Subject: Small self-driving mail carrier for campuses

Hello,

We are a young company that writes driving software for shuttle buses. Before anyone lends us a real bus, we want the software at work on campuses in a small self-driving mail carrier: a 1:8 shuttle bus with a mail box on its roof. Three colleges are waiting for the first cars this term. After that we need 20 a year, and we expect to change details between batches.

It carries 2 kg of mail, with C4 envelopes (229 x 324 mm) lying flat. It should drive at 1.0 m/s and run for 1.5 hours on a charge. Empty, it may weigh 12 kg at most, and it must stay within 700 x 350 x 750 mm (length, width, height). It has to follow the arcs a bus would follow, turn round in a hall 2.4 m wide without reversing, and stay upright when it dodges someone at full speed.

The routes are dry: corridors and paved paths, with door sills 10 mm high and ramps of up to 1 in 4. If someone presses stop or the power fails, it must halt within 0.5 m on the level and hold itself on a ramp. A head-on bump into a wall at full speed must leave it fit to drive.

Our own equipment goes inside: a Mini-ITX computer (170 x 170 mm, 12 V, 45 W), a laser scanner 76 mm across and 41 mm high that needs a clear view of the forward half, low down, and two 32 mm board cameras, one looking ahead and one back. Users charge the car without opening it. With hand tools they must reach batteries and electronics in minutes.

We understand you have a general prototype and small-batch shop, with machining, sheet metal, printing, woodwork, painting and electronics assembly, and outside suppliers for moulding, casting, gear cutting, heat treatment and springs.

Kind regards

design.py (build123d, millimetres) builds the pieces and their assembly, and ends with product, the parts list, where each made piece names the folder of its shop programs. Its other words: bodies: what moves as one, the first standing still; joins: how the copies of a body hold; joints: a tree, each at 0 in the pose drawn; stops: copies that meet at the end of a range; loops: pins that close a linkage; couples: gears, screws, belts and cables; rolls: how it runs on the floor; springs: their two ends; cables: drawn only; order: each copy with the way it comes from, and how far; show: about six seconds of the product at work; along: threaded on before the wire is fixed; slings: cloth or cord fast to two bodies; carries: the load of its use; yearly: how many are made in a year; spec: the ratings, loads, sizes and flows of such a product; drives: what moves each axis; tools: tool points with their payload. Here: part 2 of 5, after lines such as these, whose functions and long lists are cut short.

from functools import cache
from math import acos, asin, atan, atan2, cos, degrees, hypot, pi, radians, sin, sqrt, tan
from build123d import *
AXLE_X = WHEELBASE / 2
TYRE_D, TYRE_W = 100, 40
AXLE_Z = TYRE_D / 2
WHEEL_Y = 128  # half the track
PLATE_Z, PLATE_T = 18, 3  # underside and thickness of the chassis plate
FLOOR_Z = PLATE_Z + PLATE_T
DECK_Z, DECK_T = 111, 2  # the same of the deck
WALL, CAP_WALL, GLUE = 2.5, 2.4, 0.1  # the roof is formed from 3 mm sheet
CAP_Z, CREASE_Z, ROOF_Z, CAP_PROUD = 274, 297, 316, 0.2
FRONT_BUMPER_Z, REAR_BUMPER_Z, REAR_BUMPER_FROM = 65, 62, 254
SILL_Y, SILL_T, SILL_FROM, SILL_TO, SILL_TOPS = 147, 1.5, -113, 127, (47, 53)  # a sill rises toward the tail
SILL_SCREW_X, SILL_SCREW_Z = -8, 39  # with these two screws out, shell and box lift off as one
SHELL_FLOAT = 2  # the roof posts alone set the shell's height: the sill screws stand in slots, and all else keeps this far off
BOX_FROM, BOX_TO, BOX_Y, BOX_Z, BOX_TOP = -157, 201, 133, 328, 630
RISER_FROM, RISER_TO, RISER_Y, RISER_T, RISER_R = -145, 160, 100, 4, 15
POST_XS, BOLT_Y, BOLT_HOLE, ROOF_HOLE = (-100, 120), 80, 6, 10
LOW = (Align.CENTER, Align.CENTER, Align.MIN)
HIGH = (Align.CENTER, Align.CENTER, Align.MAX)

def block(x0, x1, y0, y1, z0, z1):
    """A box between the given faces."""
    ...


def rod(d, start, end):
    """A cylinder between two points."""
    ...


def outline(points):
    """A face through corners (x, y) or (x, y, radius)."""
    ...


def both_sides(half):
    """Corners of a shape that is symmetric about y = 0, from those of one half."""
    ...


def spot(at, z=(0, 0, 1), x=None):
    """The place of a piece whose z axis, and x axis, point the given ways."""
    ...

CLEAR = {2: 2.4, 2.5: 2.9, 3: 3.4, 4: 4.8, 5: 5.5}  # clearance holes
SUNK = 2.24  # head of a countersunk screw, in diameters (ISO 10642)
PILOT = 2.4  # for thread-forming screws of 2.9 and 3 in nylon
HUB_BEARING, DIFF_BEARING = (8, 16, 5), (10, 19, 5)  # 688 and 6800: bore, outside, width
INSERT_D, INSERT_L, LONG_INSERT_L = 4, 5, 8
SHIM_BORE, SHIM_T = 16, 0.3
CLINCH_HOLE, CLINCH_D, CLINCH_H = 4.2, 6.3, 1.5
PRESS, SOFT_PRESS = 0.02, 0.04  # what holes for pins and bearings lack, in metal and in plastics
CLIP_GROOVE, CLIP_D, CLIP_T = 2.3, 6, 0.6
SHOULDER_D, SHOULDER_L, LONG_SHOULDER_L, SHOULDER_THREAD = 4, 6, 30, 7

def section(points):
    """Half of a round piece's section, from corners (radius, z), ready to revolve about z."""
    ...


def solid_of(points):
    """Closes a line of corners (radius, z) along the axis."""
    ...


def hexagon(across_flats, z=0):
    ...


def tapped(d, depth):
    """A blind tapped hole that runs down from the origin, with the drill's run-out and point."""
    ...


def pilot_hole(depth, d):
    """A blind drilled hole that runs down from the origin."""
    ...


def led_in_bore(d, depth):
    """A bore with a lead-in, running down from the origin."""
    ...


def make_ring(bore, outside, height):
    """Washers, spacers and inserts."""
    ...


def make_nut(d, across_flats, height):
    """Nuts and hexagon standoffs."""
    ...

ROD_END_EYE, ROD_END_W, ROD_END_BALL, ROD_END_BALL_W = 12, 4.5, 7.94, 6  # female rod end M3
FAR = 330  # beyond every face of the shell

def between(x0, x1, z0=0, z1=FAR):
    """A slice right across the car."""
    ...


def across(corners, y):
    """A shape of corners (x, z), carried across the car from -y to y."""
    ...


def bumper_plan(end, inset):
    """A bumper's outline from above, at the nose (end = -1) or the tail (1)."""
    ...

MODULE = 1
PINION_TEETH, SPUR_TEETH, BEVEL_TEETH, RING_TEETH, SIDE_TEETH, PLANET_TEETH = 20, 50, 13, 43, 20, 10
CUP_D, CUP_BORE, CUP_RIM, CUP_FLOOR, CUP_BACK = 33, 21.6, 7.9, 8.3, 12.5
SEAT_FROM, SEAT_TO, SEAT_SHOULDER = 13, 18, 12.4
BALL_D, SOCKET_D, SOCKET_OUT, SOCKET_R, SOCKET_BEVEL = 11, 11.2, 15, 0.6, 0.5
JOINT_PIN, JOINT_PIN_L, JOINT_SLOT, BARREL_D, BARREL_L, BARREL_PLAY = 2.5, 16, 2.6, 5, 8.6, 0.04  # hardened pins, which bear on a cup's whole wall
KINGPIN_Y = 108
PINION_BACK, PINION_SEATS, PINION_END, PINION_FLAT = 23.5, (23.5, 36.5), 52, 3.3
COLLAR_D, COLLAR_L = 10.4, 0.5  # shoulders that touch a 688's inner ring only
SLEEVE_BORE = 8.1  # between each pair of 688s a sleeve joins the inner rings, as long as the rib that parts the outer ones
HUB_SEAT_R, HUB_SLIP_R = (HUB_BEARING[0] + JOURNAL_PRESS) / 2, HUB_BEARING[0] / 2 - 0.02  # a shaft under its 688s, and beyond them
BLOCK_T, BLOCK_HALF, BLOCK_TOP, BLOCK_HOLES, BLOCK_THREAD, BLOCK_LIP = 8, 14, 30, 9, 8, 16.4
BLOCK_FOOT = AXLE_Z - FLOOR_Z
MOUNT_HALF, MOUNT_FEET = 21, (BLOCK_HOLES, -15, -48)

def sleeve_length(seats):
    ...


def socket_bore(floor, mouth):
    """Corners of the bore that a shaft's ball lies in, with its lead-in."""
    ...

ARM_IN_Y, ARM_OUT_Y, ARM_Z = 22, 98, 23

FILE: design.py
ARM_L = ARM_OUT_Y - ARM_IN_Y
EYE_D, PIN_D, PIN_HOLE, SIDE_PLAY = 8, 3, 3.2, 0.25
PIVOT_PLAY, PRINTED_PLAY = 0.05, 0.3  # in pivots, which are reamed, and in holes that stay as printed
PIN_BORE = PIN_D + PIVOT_PLAY  # a hinge pin is a push fit in its wishbone, and turns in this bore of the lug
LUG_HALF, WIDE_LUG_HALF, FORK_HALF, WIDE_FORK_HALF, SHANK = 7, 12, 13, 20, 8
BUMP, DROOP = 6, 4  # at the wheel
DAMPER_X, DAMPER_FOOT_Y, DAMPER_TOP_Y, DAMPER_TOP_Z = 20, 78, 48, 50
DAMPER_SEAT_X = DAMPER_X - SHOULDER_L / 2
DAMPER_INSERT_X = DAMPER_SEAT_X + SHOULDER_L - LONG_SHOULDER_L  # the lower eye's screw runs across the wishbone, into an insert on its far side

HOUSING_R, HOUSING_HALF, BOSS_R, BOSS_HALF, NOSE_D = 25.5, 15.5, 12.5, 20, 22
NOSE_END = PINION_SEATS[1] + HUB_BEARING[2] + 1
HOUSING_SCREWS = [(14.5, -19), (14.5, 19), (-32.5, -12), (-32.5, 12)]
HOUSING_DOWELS, DOWEL_D, DOWEL_L, DOWEL_SUNK = [(21, -7), (-21, -12)], 3, 10, 6  # pressed into the lower half
HOUSING_FEET = [(x, y) for x in (-19, 19) for y in (-10, 10)]
HOUSING_BOSS_D, HOUSING_BOSS_H, FOOT_PILOT_DEEP = 7, 8, 11
TOWER_T, TOWER_STANDOFF, TOWER_SCREW_Y, TOWER_SCREW_ZS, TOWER_SEAT_TOP = 4, 12, 8, (33, 43), 48
TOWER_SCREWS, TOWER_FOOT = [(s * TOWER_SCREW_Y, z) for z in TOWER_SCREW_ZS for s in (1, -1)], ARM_Z + EYE_D / 2 + 0.5
TOWER_X = DAMPER_SEAT_X - TOWER_STANDOFF - TOWER_T
# The tower's seat rises to the deck as a brace, which is screwed to it: lengths at its root and top, and its two M4 inserts
BRACE_TOP, BRACE_ROOT_L, BRACE_TOP_L, BRACE_HALF, BRACE_SCREW_Y, DECK_INSERT_D = DECK_Z - AXLE_Z, 21, 12, 14, 7, 5
BRACE_SCREWS = [(TOWER_X - BRACE_TOP_L / 2, s * BRACE_SCREW_Y) for s in (-1, 1)]


def housing_room():
    """What the differential, the pinion and their bearings need of an axle housing. The seats and their shoulders are milled to size from the dowel holes;
    shims, moved from one side to the other, set the backlash."""
    lip, seat, cup, ring = BLOCK_LIP / 2, DIFF_BEARING[1] / 2, CUP_D / 2 + 1.2, MODULE * RING_TEETH / 2 + 1.5
    half = [(lip, BOSS_HALF + 1), (lip, SEAT_TO + SHIM_T), (seat, SEAT_TO + SHIM_T), (seat, SEAT_FROM + 0.3)]
    case = solid_of([*[(r, -z) for r, z in half], (cup, -SEAT_FROM - 0.3), (cup, 3), (ring, 3), (ring, SEAT_FROM + 0.3), *reversed(half)])
    seat, rib, first, second = HUB_BEARING[1] / 2, HUB_BEARING[1] / 2 - 1, PINION_SEATS[0], PINION_SEATS[1]
    nose = solid_of([(seat + 0.5, 12), (seat + 0.5, first), (seat, first), (seat, first + HUB_BEARING[2]), (rib, first + HUB_BEARING[2]),
                     (rib, second), (seat, second), (seat, NOSE_END + 1)])
    return [spot((0, 0, 0), (0, 1, 0)) * Solid.revolve(case, 360, Axis.Z), spot((0, 0, 0), (-1, 0, 0)) * Solid.revolve(nose, 360, Axis.Z)]


def add_housing_half(side, lug_half):
    """The upper (1) or lower (-1) half of an axle housing, with the lugs of its wishbones."""
    add([rod(2 * HOUSING_R, (0, -HOUSING_HALF, 0), (0, HOUSING_HALF, 0)), rod(2 * BOSS_R, (0, -BOSS_HALF, 0), (0, BOSS_HALF, 0)), rod(NOSE_D, (0, 0, 0), (-NOSE_END, 0, 0))])
    for x, y in HOUSING_SCREWS:
        add([rod(HOUSING_BOSS_D, (x, y, 0), (x, y, side * HOUSING_BOSS_H)), block(x - 3, x + 3, 0.6 * y, y, 0, side * HOUSING_BOSS_H)])
    with BuildSketch(Plane.YZ) as lugs:
        with Locations((0, side * ARM_Z)):
            SlotCenterToCenter(2 * ARM_IN_Y, EYE_D + 1)
    extrude(lugs.sketch, lug_half, both=True)
    add([rod(PIN_BORE, (-30, y, side * ARM_Z), (30, y, side * ARM_Z)) for y in (-ARM_IN_Y, ARM_IN_Y)], mode=Mode.SUBTRACT)
    add(housing_room(), mode=Mode.SUBTRACT)
    add(block(-50, 50, -50, 50, 0, -side * 50), mode=Mode.SUBTRACT)


def make_lower_housing():
    with BuildPart() as housing:
        with BuildSketch(Plane.XY.offset(-BLOCK_FOOT)):
            RectangleRounded(2 * HOUSING_R - 3, 2 * HOUSING_HALF - 1, 4)
        extrude(amount=BLOCK_FOOT - 8)
        add_housing_half(-1, WIDE_LUG_HALF)
        add([rod(PILOT, (x, y, 0), (x, y, -HOUSING_BOSS_H)) for x, y in HOUSING_SCREWS], mode=Mode.SUBTRACT)
        add([Pos(x, y) * pilot_hole(DOWEL_SUNK, DOWEL_D - SOFT_PRESS) for x, y in HOUSING_DOWELS], mode=Mode.SUBTRACT)
        add([rod(PILOT, (x, y, -BLOCK_FOOT), (x, y, FOOT_PILOT_DEEP - BLOCK_FOOT)) for x, y in HOUSING_FEET], mode=Mode.SUBTRACT)
    return housing.part


def make_upper_housing():
    with BuildPart() as housing:
        add(across([(TOWER_X - BRACE_ROOT_L, HOUSING_BOSS_H), (TOWER_X, HOUSING_BOSS_H), (TOWER_X, BRACE_TOP), (TOWER_X - BRACE_TOP_L, BRACE_TOP)], BRACE_HALF))
        add([rod(DECK_INSERT_D, (x, y, BRACE_TOP), (x, y, BRACE_TOP - LONG_INSERT_L - 2)) for x, y in BRACE_SCREWS], mode=Mode.SUBTRACT)
        add_housing_half(1, LUG_HALF)
        add([rod(PIN_HOLE, (x, y, 0), (x, y, HOUSING_BOSS_H)) for x, y in HOUSING_SCREWS], mode=Mode.SUBTRACT)
        add([rod(PILOT, (TOWER_X, y, z), (TOWER_X - BRACE_ROOT_L, y, z)) for y, z in TOWER_SCREWS], mode=Mode.SUBTRACT)
        with Locations(*[spot((x, y, 0), (0, 0, -1)) for x, y in HOUSING_DOWELS]):
            add([pilot_hole(DOWEL_SUNK, DOWEL_D), led_in_bore(DOWEL_D, 1)], mode=Mode.SUBTRACT)
    return housing.part


TOWER_HOLES = [*TOWER_SCREWS, (DAMPER_TOP_Y, DAMPER_TOP_Z), (-DAMPER_TOP_Y, DAMPER_TOP_Z)]


def make_damper_tower():
    foot, top = TOWER_FOOT, DAMPER_TOP_Z + 6
    half = [(TOWER_SCREW_Y + 8, foot, 3), (TOWER_SCREW_Y + 16, foot + 8, 10), (DAMPER_TOP_Y + 7, top - 11, 5), (DAMPER_TOP_Y + 7, top, 5), (DAMPER_TOP_Y - 8, top, 10),
            (TOWER_SCREW_Y, TOWER_SEAT_TOP, 10)]
    with BuildPart() as tower:
        with BuildSketch():
            add(outline([*half, *[(-y, z, r) for y, z, r in reversed(half)]]))
            with Locations(*TOWER_HOLES):
                Circle(CLEAR[3] / 2, mode=Mode.SUBTRACT)
        extrude(amount=TOWER_T)
    return tower.part


# A knock on a bumper passes through a foam block and a stay into the axle housing, which shares it out to chassis plate and deck: 800 N at full speed.
STRUT_X, STRUT_TO, STRUT_FLANGE, STRUT_RIB, STRUT_PLATE = TOWER_X + TOWER_T, 98, 3, 7, 5
STRUT_ROOT_Y, STRUT_TIP_Y, STRUT_WAIST, SCREW_HEAD_ROOM = 18.5, 34, 29, 6
FOAM_Y, FOAM_Z, FOAM_H, FOAM_GAP = 55, 16, 20, 0.3


def make_bumper_stay():
    """Its flange fits over the heads of the tower's lower screws, and is held by the upper ones."""
    knee, plate = HOUSING_R + 6, STRUT_TO - STRUT_PLATE
    rib = [(STRUT_X, STRUT_ROOT_Y), (knee, STRUT_ROOT_Y), (plate, STRUT_TIP_Y)]
    rib += [(x, y - STRUT_RIB) for x, y in reversed(rib)]
    with BuildPart() as stay:
        for s in (1, -1):
            extrude(outline([(x, s * y) for x, y in rib]), TOWER_SEAT_TOP)
        add(across([(STRUT_X, TOWER_FOOT), (knee - 10, TOWER_FOOT, 6), (knee, FOAM_Z, 6), (plate, FOAM_Z), (plate, STRUT_WAIST), (plate - 14, STRUT_WAIST, 20),
                    (STRUT_X + 10, TOWER_SEAT_TOP, 10), (STRUT_X, TOWER_SEAT_TOP)], FOAM_Y), mode=Mode.INTERSECT)
        add([block(STRUT_X, STRUT_X + STRUT_FLANGE, -STRUT_ROOT_Y, STRUT_ROOT_Y, TOWER_FOOT, TOWER_SEAT_TOP),
             block(plate, STRUT_TO, -FOAM_Y, FOAM_Y, FOAM_Z, FOAM_Z + FOAM_H)])
        add([rod(d, (STRUT_X, y, z), (STRUT_X + STRUT_FLANGE, y, z)) for (y, z), d in zip(TOWER_SCREWS, 2 * [SCREW_HEAD_ROOM] + 2 * [CLEAR[3]])], mode=Mode.SUBTRACT)
    return stay.part


def bumper_foam(end):
    """It fills the bumper from the stay to the skin."""
    with BuildPart() as foam:
        extrude(bumper_plan(end, WALL + FOAM_GAP), FOAM_H)
        add(block(end * (AXLE_X + STRUT_TO), end * FAR, -FOAM_Y, FOAM_Y, 0, FOAM_H), mode=Mode.INTERSECT)
    return foam.part


def make_front_foam():
    return bumper_foam(-1)


def make_rear_foam():
    return bumper_foam(1)


FORK_REACH, FORK_R, ARM_DEEP = 6, 1.5, 11  # from a pin to its fork's floor, the floor's corners, and the lower wishbone's depth at the damper


def add_wishbone(half, lug_half, fork_half, belly=()):
    """A wishbone from the corners (x, y) of one side and (y, z) of its top: its inner pin lies along x at the origin, its outer one at y = ARM_L."""
    with BuildSketch(Plane.YZ) as side:
        with Locations((ARM_L / 2, 0)):
            SlotCenterToCenter(ARM_L, EYE_D)
        if belly:
            add(outline(both_sides(belly)))
    extrude(side.sketch, fork_half, both=True)
    extrude(outline([*half, *[(-x, y, *r) for x, y, *r in reversed(half)]]), EYE_D, both=True, mode=Mode.INTERSECT)
    for x, floor, mouth in ((lug_half + SIDE_PLAY, FORK_REACH, -EYE_D), (LUG_HALF + SIDE_PLAY, ARM_L - FORK_REACH, ARM_L + EYE_D)):
        extrude(outline([(-x, mouth), (-x, floor, FORK_R), (x, floor, FORK_R), (x, mouth)]), EYE_D, both=True, mode=Mode.SUBTRACT)
    add([rod(PIN_D, (-30, y, 0), (30, y, 0)) for y in (0, ARM_L)], mode=Mode.SUBTRACT)


def make_lower_wishbone():
    """Solid, and deepest where the damper bends and twists it."""
    damper_y = DAMPER_FOOT_Y - ARM_IN_Y
    with BuildPart() as arm:
        add_wishbone([(WIDE_FORK_HALF, -EYE_D), (WIDE_FORK_HALF, 10, 10), (FORK_HALF, damper_y - 12, 10), (FORK_HALF, ARM_L + EYE_D)], WIDE_LUG_HALF, WIDE_FORK_HALF,
                     [(0, EYE_D / 2), (damper_y - 12, ARM_DEEP / 2, 20), (damper_y + 5, ARM_DEEP / 2, 10), (ARM_L - FORK_REACH - 1, EYE_D / 2)])
        add([rod(EYE_D, (s * (FORK_HALF - 1), damper_y, 0), (x, damper_y, 0)) for s, x in ((1, DAMPER_SEAT_X), (-1, DAMPER_INSERT_X - LONG_INSERT_L))])
        add(rod(SHOULDER_D, (DAMPER_SEAT_X, damper_y, 0), (DAMPER_INSERT_X - LONG_INSERT_L, damper_y, 0)), mode=Mode.SUBTRACT)
    return arm.part


def make_upper_wishbone():
    with BuildPart() as arm:
        add_wishbone([(FORK_HALF, -EYE_D), (FORK_HALF, 10, 5), (SHANK / 2, 19, 8), (SHANK / 2, ARM_L - 20, 8), (FORK_HALF, ARM_L - 11, 5), (FORK_HALF, ARM_L + EYE_D)],
                     LUG_HALF, FORK_HALF)
    return arm.part


CLIP_GAP, CLIP_GROOVE_W, PIN_TIP, PIN_BEVEL = 0.15, 0.65, 1.5, 0.4


def hinge_pin_outline(fork_half):
    """About its middle, with a groove for an E-clip (DIN 6799) near each end."""
    r, groove = PIN_D / 2, fork_half + CLIP_GAP
    land = groove + CLIP_GROOVE_W
    end = [(r, groove), (CLIP_GROOVE / 2, groove), (CLIP_GROOVE / 2, land), (r, land), (r, land + PIN_TIP - PIN_BEVEL), (r - PIN_BEVEL, land + PIN_TIP)]
    return [*[(radius, -z) for radius, z in reversed(end)], *end]


def make_short_hinge_pin():
    with BuildPart() as pin:
        revolve(solid_of(hinge_pin_outline(FORK_HALF)))
    return pin.part


def make_long_hinge_pin():
    with BuildPart() as pin:
        revolve(solid_of(hinge_pin_outline(WIDE_FORK_HALF)))
    return pin.part


# Hubs: sizes are from the outer joint, which lies on the kingpin.
HUB_SEATS, HUB_D, HUB_ROOM, HUB_FROM = (7.5, 14.5), 24, 17, -1
HUB_END, HUB_SEAT = HUB_SEATS[1] + HUB_BEARING[2], HUB_BEARING[1] - SOFT_PRESS
LUG_Y = ARM_OUT_Y - KINGPIN_Y
KNUCKLE_HALF, KINGPIN_BOSS, JAW_PLAY = 15, 9, 0.25
STEER_ARM_X, STEER_ARM_IN, STEER_ARM_T = 30, 6, 6
STEER_ARM_EDGE = [(2 - STEER_ARM_X, -STEER_ARM_IN - 3.4), (-14, HUB_FROM - 1)]  # the arm's inboard edge
LOCK_STOP, LOCK_STOP_X, LOCK_STOP_R = 35, -5, 2  # the inner wheel's angle at which that edge meets the carrier's stop, the stop's back and its roots
SPINE_BACK, SPINE_RELIEF = LUG_Y - 7, 0.8  # toward its back the hub carrier slopes away from the wishbones
SENSOR_R, SENSOR_SCREW_R, SENSOR_PAD_Y, SENSOR_PAD_T = 24, 16, 14, 8
STUB_MOUTH, STUB_FLOOR, STUB_END, HEX_PIN, HEX_PIN_L, HEX_PIN_AT = -3.5, 6, 37, 3, 16, 26
HEX_AF, HEX_TO, NUT_THREAD, NUT_FROM, NUT_T, HEX_END = 17, 30, 12, 35, 6.5, 42  # the 17 mm hexagon and M12 x 1 of 1:8 wheels


def add_hub():
    """The barrel with both bearing seats."""
    add(rod(HUB_D, (0, HUB_FROM, 0), (0, HUB_END, 0)))
    add([rod(HUB_ROOM, (0, -20, 0), (0, HUB_SEATS[0], 0)), rod(HUB_BEARING[1] - 2, (0, 0, 0), (0, HUB_END, 0)),
         *[spot((0, y, 0), (0, side, 0)) * led_in_bore(HUB_SEAT, HUB_BEARING[2]) for y, side in ((HUB_SEATS[0], -1), (HUB_END, 1))]], mode=Mode.SUBTRACT)


def add_lugs(foot_z, reach):
    """Both lugs for the wishbones' outer pins, on webs that start at foot_z and run out to y = reach."""
    for s in (1, -1):
        add(rod(EYE_D, (-LUG_HALF, LUG_Y, s * ARM_Z), (LUG_HALF, LUG_Y, s * ARM_Z)))
        add(block(-LUG_HALF, LUG_HALF, LUG_Y - EYE_D / 2, reach, s * foot_z, s * (KNUCKLE_HALF + SHOULDER_L - JAW_PLAY)))
        add(block(-LUG_HALF, LUG_HALF, LUG_Y - EYE_D / 2, LUG_Y + EYE_D / 2, s * foot_z, s * ARM_Z))
        add(rod(PIN_BORE, (-30, LUG_Y, s * ARM_Z), (30, LUG_Y, s * ARM_Z)), mode=Mode.SUBTRACT)


def make_knuckle():
    tip = (-STEER_ARM_X, -STEER_ARM_IN)
    with BuildPart() as knuckle:
        with BuildSketch():
            SlotCenterPoint((0, 4), (0, 0), KINGPIN_BOSS)
        extrude(amount=KNUCKLE_HALF, both=True)
        with BuildSketch():  # steering arm
            add(outline([(-9, HUB_FROM), (-9, 12), (-13, 10), (tip[0] - 2.5, tip[1] + 3), *STEER_ARM_EDGE]))
            with Locations(tip):
                Circle(EYE_D / 2)
        extrude(amount=STEER_ARM_T / 2, both=True)
        add_hub()
        with Locations((0, 0, 0), tip):
            Hole(INSERT_D / 2, 2 * KNUCKLE_HALF)
    return knuckle.part


def make_hub_carrier():
    """A frame round the half shaft: its spine stands ahead of the shaft, and the steering's stop behind it."""
    jaw, spine = KNUCKLE_HALF + JAW_PLAY, ARM_Z - EYE_D / 2 - 0.7
    tip, root = [Vector(at).rotate(Axis.Z, LOCK_STOP) for at in STEER_ARM_EDGE]
    stop = [(root.X + (y - root.Y) * (tip.X - root.X) / (tip.Y - root.Y), y) for y in (LUG_Y, SPINE_BACK)]
    with BuildPart() as carrier:
        extrude(outline([*stop, (17, SPINE_BACK, 2), (17, LUG_Y + 1, 3), (LUG_HALF, 3), (-LUG_HALF, 3)]), spine, both=True)
        extrude(Plane.YZ * outline(both_sides([(SPINE_BACK, spine - SPINE_RELIEF), (LUG_Y - EYE_D / 2, spine), (20, spine)])), 20, both=True, mode=Mode.INTERSECT)
        add(across(both_sides([(LOCK_STOP_X, jaw, LOCK_STOP_R), (11, jaw)]), 30), mode=Mode.SUBTRACT)
        extrude(outline([(-20, LUG_Y), (11, LUG_Y), (11, LUG_Y + 1), (20, LUG_Y + 1), (20, 20), (-20, 20)]), jaw, both=True, mode=Mode.SUBTRACT)
        add_lugs(jaw, 6)
        Hole((SHOULDER_D + PIVOT_PLAY) / 2)
    return carrier.part


def make_rear_upright():
    with BuildPart() as upright:
        with BuildSketch(Plane.YZ):
            add(outline([(HUB_FROM - 3, -KNUCKLE_HALF - 2), (6, -KNUCKLE_HALF - 5), (HUB_END - 3, -9), (HUB_END - 3, 9), (6, KNUCKLE_HALF + 5),
                         (HUB_FROM - 3, KNUCKLE_HALF + 2)]))
        extrude(amount=LUG_HALF, both=True)
        add(block(-SENSOR_R - 4, -9, SENSOR_PAD_Y - SENSOR_PAD_T, SENSOR_PAD_Y, -4, 4))  # pad for the wheel sensor
        add_lugs(KNUCKLE_HALF, 6)
        add_hub()
        add(rod(PILOT, (-SENSOR_SCREW_R, 0, 0), (-SENSOR_SCREW_R, HUB_END, 0)), mode=Mode.SUBTRACT)
    return upright.part


STUB_AXLE = [(SOCKET_OUT / 2 - 0.3, STUB_MOUTH), (SOCKET_OUT / 2, STUB_MOUTH + 0.3), (SOCKET_OUT / 2, HUB_SEATS[0] - COLLAR_L), (COLLAR_D / 2, HUB_SEATS[0] - COLLAR_L),
             (COLLAR_D / 2, HUB_SEATS[0]), (HUB_SEAT_R, HUB_SEATS[0]), (HUB_SEAT_R, HUB_END - 0.5), (HUB_SLIP_R, HUB_END), (HUB_SLIP_R, STUB_END - 0.5),
             (HUB_SLIP_R - 0.5, STUB_END)]
STUB_PIN_HOLE = JOINT_PIN + 0.05


def make_stub_axle():
    with BuildPart() as axle:
        revolve(solid_of(STUB_AXLE))
        revolve(solid_of(socket_bore(STUB_FLOOR, STUB_MOUTH)), mode=Mode.SUBTRACT)
        add([rod(STUB_PIN_HOLE, (0, -SOCKET_OUT, 0), (0, SOCKET_OUT, 0)), rod(HEX_PIN, (0, -SOCKET_OUT, HEX_PIN_AT), (0, SOCKET_OUT, HEX_PIN_AT))], mode=Mode.SUBTRACT)
    return axle.part


def make_hub_sleeve():
    return make_ring(SLEEVE_BORE, COLLAR_D, sleeve_length(HUB_SEATS))


WHEEL_HEX_BACK = [(COLLAR_D / 2, HUB_END), (COLLAR_D / 2, HUB_END + 1), (HEX_AF, HUB_END + 1)]
WHEEL_HEX_FRONT = [(HEX_AF, HEX_TO), (NUT_THREAD / 2, HEX_TO), (NUT_THREAD / 2, HEX_END - 0.7), (NUT_THREAD / 2 - 0.7, HEX_END)]


def make_wheel_hex():
    with BuildPart() as hub:
        extrude(hexagon(HEX_AF, HUB_END), HEX_END - HUB_END)
        revolve(solid_of(WHEEL_HEX_BACK + WHEEL_HEX_FRONT), mode=Mode.INTERSECT)
        Hole(HUB_BEARING[0] / 2, HEX_END)
        add(rod(HEX_PIN - PRESS, (0, -HEX_AF, HEX_PIN_AT), (0, HEX_AF, HEX_PIN_AT)), mode=Mode.SUBTRACT)
    return hub.part


# ================================================================ wheels
WHEEL_AT = WHEEL_Y - KINGPIN_Y
RIM_IN, RIM_OUT, RIM_LIP, RIM_LIP_T = 36, 38, 39.5, 1.5
RIM_FROM, RIM_TO = WHEEL_AT - TYRE_W / 2 + 1, WHEEL_AT + TYRE_W / 2 - 0.5
SPOKES, SPOKE_W, SPOKE_DEEP = 12, 2.6, 7
RIM_HUB_D, RIM_HUB_FROM, NUT_RECESS = 30, 23, 24
TREAD_GROOVES, TREAD_DEEP, SHOULDER_R = 24, 1.5, 5
NUT_BEVEL = 1.4
DISC_D, DISC_T, DISC_SLOTS, DISC_SLOT_W, DISC_SLOT_L = 60, 1, 32, 2.2, 7


def make_rim():
    with BuildPart() as rim:
        revolve(section([(RIM_IN, RIM_FROM), (RIM_OUT - 0.5, RIM_FROM), (RIM_OUT, RIM_FROM + 1), (RIM_OUT, RIM_TO - RIM_LIP_T), (RIM_LIP, RIM_TO - RIM_LIP_T),
                         (RIM_LIP, RIM_TO, 0.8), (RIM_IN + 1, RIM_TO), (RIM_IN, RIM_TO - 2)]))
        add(rod(RIM_HUB_D, (0, 0, RIM_HUB_FROM), (0, 0, RIM_TO - 0.5)))
        with BuildSketch(Plane.XY.offset(RIM_TO - 1)):
            with PolarLocations((RIM_IN + RIM_HUB_D / 2) / 2, SPOKES):
                Rectangle(RIM_IN - RIM_HUB_D / 2 + 2.5, SPOKE_W)
        extrude(amount=-SPOKE_DEEP)
        with Locations((0, 0, RIM_TO)):
            CounterBoreHole((NUT_THREAD + PRINTED_PLAY) / 2, NUT_RECESS / 2, RIM_TO - NUT_FROM)
        extrude(hexagon(HEX_AF + PRINTED_PLAY, RIM_HUB_FROM), HEX_TO - RIM_HUB_FROM, mode=Mode.SUBTRACT)
    return rim.part


def make_tyre():
    r, half = TYRE_D / 2, TYRE_W / 2
    bead = RIM_TO - RIM_LIP_T - WHEEL_AT
    with BuildPart() as tyre:
        revolve(section([(RIM_OUT, -half + 1), (RIM_LIP + 2, -half), (r, -half, SHOULDER_R), (r, half, SHOULDER_R), (RIM_LIP + 2, half), (RIM_LIP + 0.1, half - 0.5),
                         (RIM_LIP + 0.1, bead), (RIM_OUT, bead)]))
        for z in (-7, 5):
            add(Pos(Z=z) * make_ring(TYRE_D - 2 * TREAD_DEEP, TYRE_D + 1, 2), mode=Mode.SUBTRACT)
        cuts = [block(r - TREAD_DEEP - 0.5, r + 1, -0.8, 0.8, s * 9, s * half) for s in (1, -1)]
        add([Rot(Z=360 * (k + 0.5) / TREAD_GROOVES) * cut for k in range(TREAD_GROOVES) for cut in cuts], mode=Mode.SUBTRACT)
    return tyre.part


WHEEL_NUT = [(HEX_AF / 2 + NUT_BEVEL, 0), (HEX_AF / 2 + NUT_BEVEL, NUT_T - NUT_BEVEL - 0.3), (HEX_AF / 2 - 0.3, NUT_T)]


def make_wheel_nut():
    with BuildPart() as nut:
        add(make_nut(NUT_THREAD, HEX_AF, NUT_T))
        revolve(solid_of(WHEEL_NUT), mode=Mode.INTERSECT)
    return nut.part


def make_encoder_disc():
    with BuildPart() as disc:
        with BuildSketch():
            Circle(DISC_D / 2)
            RegularPolygon((HEX_AF + PRINTED_PLAY) / 2, 6, major_radius=False, mode=Mode.SUBTRACT)
            with PolarLocations(SENSOR_R, DISC_SLOTS):
                Rectangle(DISC_SLOT_L, DISC_SLOT_W, mode=Mode.SUBTRACT)
        extrude(amount=DISC_T)
    return disc.part


SENSOR_T, SENSOR_EYE_H, SENSOR_SLIT = 2, 6, 1
SENSOR_PITCH = 1.25 * 2 * pi * SENSOR_R / DISC_SLOTS  # the two channels are a quarter of a count apart, and so give the direction


def make_wheel_sensor():
    """Two infrared reflex eyes behind slits, on a small board; its screw hole is the origin."""
    reach = SENSOR_R - SENSOR_SCREW_R
    with BuildPart() as sensor:
        add([block(-3.5, reach + 6, -4.5, 4.5, 0, SENSOR_T), block(reach - 3, reach + 3, -4, 4, SENSOR_T, SENSOR_EYE_H)])
        Hole(PIN_HOLE / 2)
        with Locations((reach, 0, SENSOR_EYE_H)):
            with GridLocations(0, SENSOR_PITCH, 1, 2):
                Box(4, SENSOR_SLIT, 1, align=HIGH, mode=Mode.SUBTRACT)
    return sensor.part


# ================================================================ dampers
# A damper lies along z from its lower eye; both eyes are bored along x. It is filled with silicone oil of 1000 cSt.
DAMPER_L = hypot(DAMPER_FOOT_Y - DAMPER_TOP_Y, DAMPER_TOP_Z + ARM_Z)
ARM_UP, ARM_DOWN = degrees(asin(BUMP / ARM_L)), degrees(asin(DROOP / ARM_L))


def damper_stroke(angle):
    """How far a damper shortens when its wishbone rises by angle."""
    lever = DAMPER_FOOT_Y - ARM_IN_Y
    return DAMPER_L - hypot(ARM_IN_Y + lever * cos(radians(angle)) - DAMPER_TOP_Y, DAMPER_TOP_Z + ARM_Z - lever * sin(radians(angle)))


DAMPER_EYE_D, DAMPER_EYE_W, DAMPER_EYE_HOLE, DAMPER_EYE_L = 10, 5.7, 4.1, 6
SPRING_D, SPRING_WIRE, SPRING_COILS, SPRING_FROM, SPRING_L, SPRING_PRELOAD = 19, 2.2, 5.25, 13, 40, 3.6
SEAT_D, SEAT_T, SEAT_TOP, SEAT_THREAD = 19.5, 2, 23.5, 9
DAMPER_D, DAMPER_BORE, DAMPER_THREAD_FROM, DAMPER_TOP = 14, 10, 48, 67  # M14 x 1
DAMPER_ROD, PISTON_Z, PISTON_T, PISTON_HOLE, PISTON_HOLE_R, ROD_STUD = 4, 41, 3, 1.2, 3.6, 6.5
GUIDE_D, GUIDE_L, GUIDE_PRESS, ROD_SEAL_D, ROD_SEAL_DEEP = 8, 4, 0.03, 6.5, 2
BUMP_RUBBER_T = 3
DAMPER_FOOT = round(SEAT_TOP + BUMP_RUBBER_T + damper_stroke(ARM_UP), 2)  # at full bump the rubber on the seat meets the guide; a sill squeezes it by up to half
DAMPER_FLOOR = round(PISTON_Z + damper_stroke(-ARM_DOWN), 2)  # the piston meets the floor at full droop
CAP_D, CAP_FROM, MEMBRANE_T, PRELOAD_T = 17, 59.5, 1, 3
CAP_CEILING = DAMPER_TOP + 0.8 * MEMBRANE_T  # the cap squeezes the membrane's rim by a fifth

AIR_ROOM, CAP_VENT = 4, 1  # the membrane bulges 180 mm3 into this vented room before it touches: the rod brings 105 at most, and 30 K of warming 55


def add_damper_eye(z, way):
    """Two flats and the bore of an eye at z, whose shank leads the given way."""
    add([block(s * DAMPER_EYE_W / 2, s * DAMPER_EYE_D, -DAMPER_EYE_D, DAMPER_EYE_D, z - way * DAMPER_EYE_D, z + way * DAMPER_EYE_L) for s in (1, -1)], mode=Mode.SUBTRACT)
    add(rod(DAMPER_EYE_HOLE, (-DAMPER_EYE_D, 0, z), (DAMPER_EYE_D, 0, z)), mode=Mode.SUBTRACT)


EYE_R = DAMPER_EYE_D / 2
SPRING_SEAT = [(EYE_R - 1.5, -EYE_R), (EYE_R, 1.5 - EYE_R), (EYE_R, SPRING_FROM - SEAT_T), (SEAT_D / 2, SPRING_FROM - SEAT_T), (SEAT_D / 2, SPRING_FROM),
               (DAMPER_D / 2, SPRING_FROM), (DAMPER_D / 2, SPRING_FROM + 2), (EYE_R, SPRING_FROM + 4), (EYE_R, SEAT_TOP)]


def make_spring_seat():
    with BuildPart() as eye:
        revolve(solid_of(SPRING_SEAT))
        add_damper_eye(0, 1)
        add(Pos(Z=SEAT_TOP) * tapped(3, SEAT_THREAD), mode=Mode.SUBTRACT)
    return eye.part


ROD_R, ROD_RELIEF, ROD_LEAD_IN = DAMPER_ROD / 2, 1.5, 1  # a taper leads the rod through its seal
PISTON_ROD = [(1.1, SEAT_TOP - ROD_STUD - 1), (1.5, SEAT_TOP - ROD_STUD - 0.6), (1.5, SEAT_TOP - ROD_RELIEF), (1.15, SEAT_TOP - ROD_RELIEF), (1.15, SEAT_TOP),
              (ROD_R - 0.3, SEAT_TOP), (ROD_R, SEAT_TOP + ROD_LEAD_IN), (ROD_R, PISTON_Z), (1.5, PISTON_Z), (1.5, PISTON_Z + ROD_STUD - 0.4), (1.1, PISTON_Z + ROD_STUD)]


def make_piston_rod():
    with BuildPart() as shaft:
        revolve(solid_of(PISTON_ROD))
    return shaft.part


PISTON = [(DAMPER_BORE / 2 - 0.05, 0), (DAMPER_BORE / 2 - 0.05, PISTON_T - 0.3), (DAMPER_BORE / 2 - 0.35, PISTON_T)]
PISTON_BORE = 3.1


def make_piston():
    with BuildPart() as piston:
        revolve(solid_of(PISTON))
        Hole(PISTON_BORE / 2)
        with PolarLocations(PISTON_HOLE_R, 2, 90):
            Hole(PISTON_HOLE / 2)
    return piston.part


DAMPER_BODY = [(DAMPER_D / 2 - 1, DAMPER_FOOT), (DAMPER_D / 2 - 0.6, DAMPER_FOOT + 0.4), (DAMPER_D / 2 - 0.6, DAMPER_THREAD_FROM - 0.6),
               (DAMPER_D / 2, DAMPER_THREAD_FROM), (DAMPER_D / 2, DAMPER_TOP - 0.7), (DAMPER_D / 2 - 0.7, DAMPER_TOP)]
ROD_HOLE = DAMPER_ROD + 0.1


def make_damper_body():
    with BuildPart() as body:
        revolve(solid_of(DAMPER_BODY))
        Hole(ROD_HOLE / 2, DAMPER_TOP)
        add([Pos(Z=DAMPER_TOP) * led_in_bore(DAMPER_BORE, DAMPER_TOP - DAMPER_FLOOR), Pos(Z=DAMPER_FOOT) * Rot(X=180) * led_in_bore(GUIDE_D, GUIDE_L),
             rod(ROD_SEAL_D, (0, 0, DAMPER_FOOT), (0, 0, DAMPER_FOOT + GUIDE_L + ROD_SEAL_DEEP))], mode=Mode.SUBTRACT)
    return body.part


ROD_GUIDE = [((GUIDE_D + GUIDE_PRESS) / 2, 0), ((GUIDE_D + GUIDE_PRESS) / 2, GUIDE_L - 0.4), (GUIDE_D / 2 - 0.3, GUIDE_L)]


def make_rod_guide():
    with BuildPart() as guide:
        revolve(solid_of(ROD_GUIDE))
        Hole(ROD_HOLE / 2)
    return guide.part


DAMPER_CAP = [(CAP_D / 2 - 0.3, CAP_FROM), (CAP_D / 2, CAP_FROM + 0.3), (CAP_D / 2, CAP_CEILING + AIR_ROOM - 1), (EYE_R, CAP_CEILING + AIR_ROOM + 2.5),
              (EYE_R, DAMPER_L + EYE_R - 1.5), (EYE_R - 1.5, DAMPER_L + EYE_R)]
CAP_RELIEF_D, CAP_THREAD_TO, CAP_VENT_Z = DAMPER_D + 0.2, CAP_CEILING - 2, CAP_CEILING + AIR_ROOM / 2


def make_damper_cap():
    with BuildPart() as cap:
        revolve(solid_of(DAMPER_CAP))
        add([rod(DAMPER_D, (0, 0, CAP_FROM), (0, 0, CAP_THREAD_TO)), rod(CAP_RELIEF_D, (0, 0, CAP_THREAD_TO), (0, 0, CAP_CEILING))], mode=Mode.SUBTRACT)
        add([spot((0, 0, CAP_CEILING), (0, 0, -1)) * led_in_bore(DAMPER_BORE, AIR_ROOM), rod(CAP_VENT, (0, 0, CAP_VENT_Z), (0, CAP_D, CAP_VENT_Z))], mode=Mode.SUBTRACT)
        add_damper_eye(DAMPER_L, -1)
    return cap.part


def make_damper_membrane():
    with BuildPart() as membrane:
        Cylinder(DAMPER_D / 2 - 0.1, MEMBRANE_T, align=LOW)
    return membrane.part


PRELOAD_AF = 17  # two thin nuts, jammed with spanners


def make_preload_collar():
    with BuildPart() as collar:
        extrude(hexagon(PRELOAD_AF), PRELOAD_T)
        Hole(DAMPER_D / 2)
    return collar.part


def make_bump_rubber():
    return make_ring(DAMPER_ROD, GUIDE_D, BUMP_RUBBER_T)


def make_damper_spring():
    return make_ring(SPRING_D - 2 * SPRING_WIRE, SPRING_D, SPRING_L)


# ================================================================ steering
STEER_RANGE = 28  # at the servo: the inner wheel turns 32 degrees, the outer one 26
CRANK_L, CRANK_Y, CROSS_ROD_AT, SERVO_ARM = STEER_ARM_X, 37, 22, 22
CRANK_X = -AXLE_X + STEER_ARM_X + CRANK_L
TRACK_Z = AXLE_Z + (STEER_ARM_T + ROD_END_BALL_W) / 2
POST_D, POST_FOOT_D, POST_FOOT_H, POST_H, POST_THREAD = 6, 10, 5, 45, 8
CRANK_D, CRANK_FOOT, CRANK_TOP = 12, FLOOR_Z + POST_FOOT_H + JAW_PLAY, FLOOR_Z + POST_H - JAW_PLAY
CROSS_ROD_Z, CROSS_ROD_T, CROSS_ROD_W, BRACE_T = 27, 6, 10, 2
CRANK_ARM_Z = CROSS_ROD_Z + CROSS_ROD_T + JAW_PLAY
SERVO_X, SERVO_Z, LINK_Z = -62, 49, 72
LINK_L = SERVO_X - CRANK_X
SERVO_CASE_L, SERVO_W, SERVO_EARS, SERVO_EAR_T, SERVO_AXIS = 40.4, 20, 54.5, 2.5, 10.1  # standard servo
SERVO_UP, SERVO_DOWN, SERVO_COLLAR, SERVO_SPLINE, SERVO_SPLINE_TOP, SERVO_HOLE = 10, 26.7, 11.6, 5.9, 15.4, 4.4
SERVO_MID = SERVO_AXIS - SERVO_CASE_L / 2
SERVO_HOLES = [(SERVO_MID + x * 49.5 / 2, y * 5) for x in (-1, 1) for y in (-1, 1)]
SERVO_FEET = [(SERVO_MID + x * 26, y * 6) for x in (-1, 1) for y in (-1, 1)]
HORN_TOP = LINK_Z - ROD_END_BALL_W / 2 - SERVO_Z

POST_R = (POST_D - PIVOT_PLAY) / 2
CRANK_POST = [(POST_FOOT_D / 2, 0), (POST_FOOT_D / 2, POST_FOOT_H), (POST_R, POST_FOOT_H), (POST_R, POST_H - 0.4), (POST_R - 0.4, POST_H)]


def make_crank_post():
    with BuildPart() as post:
        revolve(solid_of(CRANK_POST))
        with Locations((0, 0, POST_H), spot((0, 0, 0), (0, 0, -1))):
            add(tapped(3, POST_THREAD), mode=Mode.SUBTRACT)
    return post.part


def add_ball_boss(x, y, foot, top):
    """A boss with a threaded insert, for a rod end's ball."""
    add(rod(EYE_D, (x, y, foot), (x, y, top)))
    add(rod(INSERT_D, (x, y, top), (x, y, top - INSERT_L - 2)), mode=Mode.SUBTRACT)


def add_crank():
    """A crank about z, at its true heights, with its arm toward the nose."""
    add(rod(CRANK_D, (0, 0, CRANK_FOOT), (0, 0, CRANK_TOP)))
    with BuildSketch(Plane.XY.offset(CRANK_ARM_Z)) as arm:
        SlotCenterPoint((-CRANK_L / 2, 0), (0, 0), EYE_D + 2)
    extrude(arm.sketch, SHOULDER_L - 2 * JAW_PLAY)
    add_ball_boss(-CRANK_L, 0, CRANK_ARM_Z, TRACK_Z - ROD_END_BALL_W / 2)
    add([rod(POST_D, (0, 0, 0), (0, 0, CRANK_TOP)), rod(SHOULDER_D + PIVOT_PLAY, (-CROSS_ROD_AT, 0, 0), (-CROSS_ROD_AT, 0, CRANK_TOP))], mode=Mode.SUBTRACT)


def make_idler_crank():
    with BuildPart() as crank:
        add_crank()
    return crank.part


def make_servo_crank():
    with BuildPart() as crank:
        with BuildSketch(Plane.XY.offset(CRANK_TOP - 8)):
            SlotCenterPoint((0, -SERVO_ARM / 2), (0, 0), EYE_D + 1)
        extrude(amount=6)
        add_ball_boss(0, -SERVO_ARM, CRANK_TOP - 8, LINK_Z - ROD_END_BALL_W / 2)
        add_crank()
    return crank.part


def add_strap(pitch, width, hole, thickness):
    """A flat link along y with a hole near each end."""
    with BuildSketch() as strap:
        SlotCenterToCenter(pitch, width, rotation=90)
        with GridLocations(0, pitch, 1, 2):
            Circle(hole / 2, mode=Mode.SUBTRACT)
    extrude(strap.sketch, thickness)


def make_cross_rod():
    with BuildPart() as link:
        add_strap(2 * CRANK_Y, CROSS_ROD_W, 3, CROSS_ROD_T)
    return link.part


def make_crank_brace():
    with BuildPart() as brace:
        add_strap(2 * CRANK_Y, CRANK_D, CLEAR[3], BRACE_T)
    return brace.part


def make_servo_mount():
    """It stands under the servo's output, with a post under each pair of ears."""
    high, inner, outer = SERVO_Z - FLOOR_Z, SERVO_CASE_L / 2 + 0.3, SERVO_EARS / 2 + 3
    with BuildPart() as mount:
        with BuildSketch():
            with Locations((SERVO_MID, 0)):
                RectangleRounded(2 * outer, SERVO_W + 5.6, 3)
                Rectangle(2 * inner, SERVO_W + 0.6, mode=Mode.SUBTRACT)
        extrude(amount=high)
        add(block(SERVO_MID - inner, SERVO_MID + inner, -20, 20, 10, high), mode=Mode.SUBTRACT)
        add(block(0, 30, -2.5, 2.5, 2, high), mode=Mode.SUBTRACT)  # the lead passes here
        add([rod(PILOT, (x, y, high), (x, y, high - FOOT_PILOT_DEEP)) for x, y in SERVO_HOLES], mode=Mode.SUBTRACT)
        add([rod(PILOT, (x, y, 0), (x, y, FOOT_PILOT_DEEP)) for x, y in SERVO_FEET], mode=Mode.SUBTRACT)
    return mount.part


def make_servo_case():
    with BuildPart() as case:
        with Locations((SERVO_MID, 0, -SERVO_DOWN)):
            Box(SERVO_CASE_L, SERVO_W, SERVO_UP + SERVO_DOWN, align=LOW)
        fillet(case.edges().filter_by(Axis.Z), 1)
        with BuildSketch():
            with Locations((SERVO_MID, 0)):
                RectangleRounded(SERVO_EARS, SERVO_W, 1.6)
            with Locations(*SERVO_HOLES):
                Circle(SERVO_HOLE / 2, mode=Mode.SUBTRACT)
        extrude(amount=SERVO_EAR_T)
        add([rod(13, (0, 0, 0), (0, 0, SERVO_COLLAR)), rod(10, (-8, 0, 0), (-8, 0, SERVO_COLLAR))])
        with Locations((0, 0, SERVO_COLLAR)):
            Hole(SERVO_SPLINE / 2 + 0.05, 8)
    return case.part


def spline_section(grow=0):
    """The 25 teeth of a servo's output."""
    return outline([tuple(Vector(SERVO_SPLINE / 2 + grow - 0.3 * (k % 2), 0).rotate(Axis.Z, 7.2 * k))[:2] for k in range(50)])


def make_servo_output():
    with BuildPart() as output:
        add(rod(SERVO_SPLINE, (0, 0, SERVO_COLLAR - 8), (0, 0, SERVO_COLLAR + 0.4)))
        extrude(Pos(Z=SERVO_COLLAR) * spline_section(), SERVO_SPLINE_TOP - SERVO_COLLAR)
        with Locations((0, 0, SERVO_SPLINE_TOP)):
            Hole(1.5, 5)
    return output.part


def make_servo_saver():
    """A horn whose ring spring lets the arm give way under a blow."""
    foot = SERVO_COLLAR + 0.5
    with BuildPart() as horn:
        add([rod(16, (0, 0, foot), (0, 0, HORN_TOP)), rod(18, (0, 0, foot + 0.5), (0, 0, foot + 3.5))])
        with BuildSketch(Plane.XY.offset(HORN_TOP)):
            SlotCenterPoint((0, -SERVO_ARM / 2), (0, 0), EYE_D)
        extrude(amount=-4.5)
        extrude(Pos(Z=foot) * spline_section(0.02), SERVO_SPLINE_TOP - foot, mode=Mode.SUBTRACT)
        Hole(CLEAR[3] / 2, 2 * HORN_TOP)
        with Locations((0, -SERVO_ARM, HORN_TOP)):
            Hole(1.5)
    return horn.part


# ================================================================ chassis
NECK_Y, WING_FROM, WING_TO, WING_Y = 24, -115, 124, SILL_Y - 2 * SILL_T - 0.5
TAIL_PANEL_X, TAIL_PANEL_Y, TAIL_PANEL_TOP = 283, 106, 56
PANEL_Z, PANEL_FOOT, PANEL_SCREW_IN = PLATE_Z - SILL_T, 18, 11.5  # the panels' feet lie under the plate
SILL_FEET, TAIL_FEET = (-104, 0, 107), (-100, -36, 36, 100)
UNDER_LIP_X, UNDER_LIP_Y, UNDER_LIP_Z, UNDER_LIP_T, COLLAR_H = -293, 140, 22, 3, 8
SCANNER_PLATE_Z = PLATE_Z - PLATE_T
COWL_X, COWL_T, COWL_BOSS_X, COWL_BOSS_YS = -247.5, 3, -240, (-95, -50, 50, 95)  # the wall behind the scanner's slot
SCANNER_X, SCANNER_D, SCANNER_BASE, SCANNER_H, SCANNER_PITCH = -246, 76, 19, 41, 40
POST_Y, POST_AF, POST_TAP = 96, 8, 12
TAIL_POST_X, TAIL_POST_Y = 228, 32
DECK_TOP, BAR_T, BAR_W = DECK_Z + DECK_T, 6, 14
ROOF_PIN_HOLE, ROOF_PIN_PLAY, ROOF_PIN_L, ROOF_PIN_CONE = 5, 0.2, 5.5, 1.5  # the roof bars are bolted to the box, and sit on pins on the posts
BAR_Z, RISER_Z = ROOF_Z - CAP_WALL - BAR_T, BOX_Z - RISER_T

# With the shell off, a pack is lifted above its sill and drawn out sideways under the deck: no post or wire stands in that way.
# Packs as (middle x, middle y, length, width, height), and where the power parts lie
DRIVE_PACK, COMPUTER_PACK = (29.5, -75.5, 139, 25, 47), (7, 60, 145, 50, 50)
TRAY_FLOOR, TRAY_WALL, TRAY_H, TRAY_PLAY, TRAY_LUG, STRAP_W, STRAP_T = 4, 2, 14, 0.3, 8, 20, 1.5
POWER_Y, POWER_Z, POLE_PITCH, SOCKET_X, FUSE_X, RELAY_X = 116, FLOOR_Z + 4, 7.2, -62, -24, 12
CONTROLLER_AT, CONVERTER_AT, CONVERTER_PITCH, RELAY_TAB, FUSE_TAB = (138, -39), (107, 48), 56, (-5, -9), 20


def tray_screws(pack):
    return [s * (pack[2] / 2 + TRAY_PLAY + TRAY_WALL + TRAY_LUG / 2 - 1) for s in (-1, 1)]


BLOCK_FEET = [*[(SEAT_FROM + BLOCK_T / 2, y) for y in MOUNT_FEET], *[(-SEAT_FROM - BLOCK_T / 2, y) for y in (-BLOCK_HOLES, BLOCK_HOLES)]]
AXLE_FEET = [[(end * AXLE_X + x, y) for x, y in HOUSING_FEET] for end in (-1, 1)]
TRAY_FEET = [(pack[0] + x, pack[1]) for pack in (DRIVE_PACK, COMPUTER_PACK) for x in tray_screws(pack)]
PANEL_FEET = [*[(x, s * (SILL_Y - PANEL_SCREW_IN)) for s in (-1, 1) for x in SILL_FEET], *[(TAIL_PANEL_X - PANEL_SCREW_IN, y) for y in TAIL_FEET]]
POSTS = [(x, s * y) for x, y in (*[(x, POST_Y) for x in POST_XS], (TAIL_POST_X, TAIL_POST_Y)) for s in (-1, 1)]  # the first four carry the roof
POWER_SCREWS = [*[(CONVERTER_AT[0], CONVERTER_AT[1] + s * CONVERTER_PITCH / 2) for s in (-1, 1)], (RELAY_X + RELAY_TAB[0], RELAY_TAB[1] - POWER_Y),
                *[(FUSE_X + s * FUSE_TAB, s * (POWER_Y + 10)) for s in (-1, 1)]]
PLATE_SUNK = {3: [*BLOCK_FEET, *AXLE_FEET[1], *TRAY_FEET, (CRANK_X, -CRANK_Y), (CRANK_X, CRANK_Y), *[(SERVO_X + x, y - CRANK_Y) for x, y in SERVO_FEET]], 4: POSTS}
PLATE_WINDOWS = [(-62, 2, 40, 84), (12, 76, 40, 84), (-36, 25, -86, -64), (35, 96, -86, -64), (28, 112, -54, -16), (128, 148, 22, 52), (-108, -30, -16, 28), (30, 86, -6, 28),
                 (-84, -54, -84, -58), (20, 100, 98, 126), (44, 100, -126, -98), (-108, -72, 106, 128), (-108, -72, -128, -106), (245, 263, 15, 90),
                 (245, 263, -90, -15)]  # x and y, from and to; air for the computer comes in here


def windows(spans, radius):
    return [outline([(x0, y0, radius), (x1, y0, radius), (x1, y1, radius), (x0, y1, radius)]) for x0, x1, y0, y1 in spans]


def add_holes(d, points):
    with Locations(*points):
        Cylinder(d / 2, 20, mode=Mode.SUBTRACT)


def add_sunk_holes(d, points, z=0, way=-1):
    """Holes for countersunk screws whose heads lie flush at z."""
    with Locations(*[spot((x, y, z), (0, 0, way)) for x, y in points]):
        CounterSinkHole(CLEAR[d] / 2, SUNK * d / 2, 10, counter_sink_angle=90)


def make_chassis_plate():
    front, tail = -AXLE_X - HOUSING_R + 0.5, TAIL_PANEL_X - 2 * SILL_T - 0.5
    with BuildPart() as plate:
        with BuildSketch():
            add(outline(both_sides([(front, NECK_Y, 3), (-158, NECK_Y, 10), (WING_FROM, 67, 10), (WING_FROM, WING_Y, 2), (WING_TO, WING_Y, 2), (WING_TO, 62, 6),
                                    (156, 62, 6), (156, NECK_Y, 6), (206, NECK_Y, 10), (238, 56, 10), (238, TAIL_PANEL_Y, 8), (tail, TAIL_PANEL_Y, 2)])))
            add(windows(PLATE_WINDOWS, 6), mode=Mode.SUBTRACT)
        extrude(amount=PLATE_T)
        add_holes(CLEAR[3], [*AXLE_FEET[0], *PANEL_FEET])
        add_holes(3, POWER_SCREWS)
        for d, points in PLATE_SUNK.items():
            add_sunk_holes(d, points)
    return plate.part


SCANNER_HOLES = [(a * SCANNER_PITCH / 2, b * SCANNER_PITCH / 2) for a in (-1, 1) for b in (-1, 1)]
SCANNER_PLATE_SUNK = [*AXLE_FEET[0], *[(SCANNER_X + x, y) for x, y in SCANNER_HOLES], *[(COWL_BOSS_X, y) for y in COWL_BOSS_YS]]


def make_scanner_plate():
    """It carries the scanner and the under-lip."""
    arm = COWL_BOSS_YS[-1] + 7
    with BuildPart() as plate:
        extrude(outline(both_sides([(-274, 28, 8), (COWL_X, 60, 10), (COWL_X, arm, 4), (-233, arm, 4), (-233, 56, 10), (-204, NECK_Y, 10), (-152, NECK_Y, 6)])), PLATE_T)
        add_sunk_holes(3, SCANNER_PLATE_SUNK)
    return plate.part


def make_under_lip():
    """The lip below the scanner's slot, with the wall behind it that hides the front axle. Its feet stand at z = 0."""
    foot, high, gate, back = UNDER_LIP_Z - PLATE_Z, FRONT_BUMPER_Z - SHELL_FLOAT - PLATE_Z, SCANNER_D / 2 + 1, COWL_X + COWL_T
    with BuildPart() as lip:
        extrude(Pos(Z=foot) * outline(both_sides([(UNDER_LIP_X, 80, 100), (-270, 121, 50), (COWL_X - 1, UNDER_LIP_Y, 3), (back, UNDER_LIP_Y)])), UNDER_LIP_T)
        add(rod(2 * (gate + UNDER_LIP_T), (SCANNER_X, 0, foot), (SCANNER_X, 0, foot + COLLAR_H)) & between(-FAR, back))  # a rib round the scanner
        add([block(COWL_X, back, -UNDER_LIP_Y, UNDER_LIP_Y, foot, high), block(COWL_X, COWL_BOSS_X + 4, -gate - 15, gate + 15, SCANNER_H + 1.5, high)])
        for y in COWL_BOSS_YS:
            add([rod(8, (COWL_BOSS_X, y, 0), (COWL_BOSS_X, y, FOOT_PILOT_DEEP + 2)), block(COWL_X, COWL_BOSS_X, y - 4, y + 4, 0, FOOT_PILOT_DEEP + 2)])
            add(rod(PILOT, (COWL_BOSS_X, y, 0), (COWL_BOSS_X, y, FOOT_PILOT_DEEP)), mode=Mode.SUBTRACT)
        add([rod(2 * gate, (SCANNER_X, 0, 0), (SCANNER_X, 0, SCANNER_H + 1.5)), block(COWL_X, 0, -gate, gate, 0, SCANNER_H + 1.5)], mode=Mode.SUBTRACT)
    return lip.part


# A panel's outer face lies at y = 0 and looks to -y; its sizes are x along it and z above the floor.
PANEL_MID_Z, SONAR_X, TAIL_SONARS = 33, -68, (-72, 0, 72)
SONAR_CANS, SONAR_CAN_D, SONAR_HOLES, SONAR_SPACER = 26, 16, [(-20.5, -8), (20.5, 8)], 10  # HC-SR04
BUTTON_XS, BUTTON_HOLE = (48.5, 72.5), 16.2
USB_PORT, HDMI_PORT = (95, 22, (5.12, 12.5)), (119, 25, (4.55, 14))  # x, pitch of the screws, and the mouth of a type A socket
PORT_KINDS, PORT_Z, PORT_WALL, PORT_PLAY = (USB_PORT, HDMI_PORT), 36.5, 1, 0.2
PORT_XS = [x for x, _, _ in PORT_KINDS]
SWITCH_X, SWITCH_W, SWITCH_H = 36, 19, 12.7
# The charge sockets differ in size and poles, so that neither takes the other's charger; each brings out every cell and the thermistor.
DRIVE_CHARGE, COMPUTER_CHARGE = (94, 12, 4), (70, 16, 8)  # x, thread and poles


def sonar_holes(x):
    return [*[(x + s * SONAR_CANS / 2, PANEL_MID_Z, SONAR_CAN_D + 0.5) for s in (-1, 1)], *[(x + a, PANEL_MID_Z + b, CLEAR[2]) for a, b in SONAR_HOLES]]


# Each panel as (from x, to x, top at each end, round holes, windows, upright slots, clinch nuts in the foot)
LEFT_SILL = (SILL_FROM, SILL_TO, SILL_TOPS, [*sonar_holes(SONAR_X), *[(x, PANEL_MID_Z, BUTTON_HOLE) for x in BUTTON_XS],
                                             *[(x, PORT_Z + s * pitch / 2, PIN_HOLE) for x, pitch, _ in PORT_KINDS for s in (-1, 1)]],
             [(x, PORT_Z, *[size + 2 * (PORT_WALL + PORT_PLAY) for size in mouth]) for x, _, mouth in PORT_KINDS], [(SILL_SCREW_X, SILL_SCREW_Z)], SILL_FEET)
RIGHT_SILL = (-SILL_TO, -SILL_FROM, SILL_TOPS[::-1], [*sonar_holes(-SONAR_X), *[(-x, PANEL_MID_Z, d + 0.2) for x, d, _ in (DRIVE_CHARGE, COMPUTER_CHARGE)]],
              [(-SWITCH_X, PANEL_MID_Z, SWITCH_W + 0.2, SWITCH_H + 0.2)], [(-SILL_SCREW_X, SILL_SCREW_Z)], [-x for x in SILL_FEET])
TAIL_PANEL = (-TAIL_PANEL_Y, TAIL_PANEL_Y, 2 * [TAIL_PANEL_TOP], [hole for x in TAIL_SONARS for hole in sonar_holes(x)], [], [], TAIL_FEET)
PANEL_R, SILL_SLOT = 1.5, (3 + 2 * SHELL_FLOAT, CLEAR[3])


def bent_panel(x0, x1, tops, holes, openings, slots, feet):
    top = max(tops)
    with BuildPart() as panel:
        with BuildSketch(Plane.YZ.offset(x0)):
            add(outline([(0, PANEL_Z, 2 * SILL_T), (PANEL_FOOT, PANEL_Z), (PANEL_FOOT, PLATE_Z), (SILL_T, PLATE_Z, SILL_T), (SILL_T, top), (0, top)]))
        extrude(amount=x1 - x0)
        add(across([(x0, 0), (x1, 0), (x1, tops[1], PANEL_R), (x0, tops[0], PANEL_R)], PANEL_FOOT), mode=Mode.INTERSECT)
        with BuildSketch(Plane.XZ):
            for x, z, d in holes:
                with Locations((x, z)):
                    Circle(d / 2)
            for x, z, w, h in openings:
                with Locations((x, z)):
                    RectangleRounded(w, h, 0.3)
            for x, z in slots:
                with Locations((x, z)):
                    SlotOverall(*SILL_SLOT, rotation=90)
        extrude(amount=-SILL_T, mode=Mode.SUBTRACT)
        add_holes(CLINCH_HOLE, [(x, PANEL_SCREW_IN, PANEL_Z) for x in feet])
    return panel.part


def make_left_sill():
    return bent_panel(*LEFT_SILL)


def make_right_sill():
    return bent_panel(*RIGHT_SILL)


def make_tail_panel():
    return bent_panel(*TAIL_PANEL)


def strap_places(pack):
    return [s * pack[2] / 4 for s in (-1, 1)]


def tray(pack):
    """It stands about the pack's middle; the straps pass under its floor."""
    length, width = pack[2] + 2 * TRAY_PLAY, pack[3] + 2 * TRAY_PLAY
    with BuildPart() as part:
        with BuildSketch():
            RectangleRounded(length + 2 * TRAY_WALL, width + 2 * TRAY_WALL, 2)
            SlotCenterToCenter(2 * tray_screws(pack)[1], TRAY_LUG)
        extrude(amount=TRAY_H)
        add(block(-length / 2, length / 2, -width / 2, width / 2, TRAY_FLOOR, TRAY_H), mode=Mode.SUBTRACT)
        for x in strap_places(pack):
            gap = block(x - STRAP_W / 2 - 0.5, x + STRAP_W / 2 + 0.5, -width, width, 0, TRAY_H)
            add(gap - block(-length, length, -pack[3] / 2, pack[3] / 2, STRAP_T + 0.3, TRAY_FLOOR), mode=Mode.SUBTRACT)
        with BuildSketch():
            RectangleRounded(pack[2] / 4, pack[3] - 10, 4)
        extrude(amount=TRAY_FLOOR, mode=Mode.SUBTRACT)
        add([rod(PILOT, (x, 0, 0), (x, 0, FOOT_PILOT_DEEP)) for x in tray_screws(pack)], mode=Mode.SUBTRACT)
    return part.part


def make_drive_tray():
    return tray(DRIVE_PACK)


def make_computer_tray():
    return tray(COMPUTER_PACK)


def make_deck_post():
    with BuildPart() as post:
        extrude(hexagon(POST_AF), DECK_Z - FLOOR_Z)
        with Locations((0, 0, DECK_Z - FLOOR_Z), spot((0, 0, 0), (0, 0, -1))):
            add(tapped(4, POST_TAP), mode=Mode.SUBTRACT)
    return post.part


ROOF_POST_L, ROOF_PIN_R = BAR_Z - DECK_TOP, (ROOF_PIN_HOLE - ROOF_PIN_PLAY) / 2
ROOF_PIN = [(ROOF_PIN_R, ROOF_POST_L), (ROOF_PIN_R, ROOF_POST_L + ROOF_PIN_L - ROOF_PIN_CONE), (ROOF_PIN_R - ROOF_PIN_CONE, ROOF_POST_L + ROOF_PIN_L)]


def make_roof_post():
    with BuildPart() as post:
        extrude(hexagon(POST_AF), ROOF_POST_L)
        revolve(solid_of(ROOF_PIN))
        with Locations(spot((0, 0, 0), (0, 0, -1))):
            add(tapped(4, POST_TAP), mode=Mode.SUBTRACT)
    return post.part


# The deck and what stands on it
DECK_FROM, DECK_STEP, DECK_TO, DECK_Y, DECK_TAIL_Y, PILLAR_H = -138, 128, 242, 104, 76, 8
DECK_NOSE_X, DECK_NOSE_Y = -AXLE_X - TOWER_X - 2, 64  # a nose reaches the front housing's brace, and a rib crosses the rear one's
DECK_BRACED = [(end * (AXLE_X + x), y) for end in (-1, 1) for x, y in BRACE_SCREWS]
BOARD_Z, PCB_T = DECK_TOP + PILLAR_H, 1.6
PC_X, PC_SIZE = 40, 170  # the edge with the sockets; Mini-ITX
PC_HOLES = [(PC_X - a, PC_SIZE / 2 - b) for a, b in ((10.16, 6.35), (33.02, 163.83), (165.1, 6.35), (165.1, 163.83))]  # C, F, H and J; the card slot lies at +y
CARRIER_X, CARRIER_L, CARRIER_W = 172, 70, 140
CARRIER_HOLES = [(a * (CARRIER_L / 2 - 4.5), b * (CARRIER_W / 2 - 4.5)) for a in (-1, 1) for b in (-1, 1)]
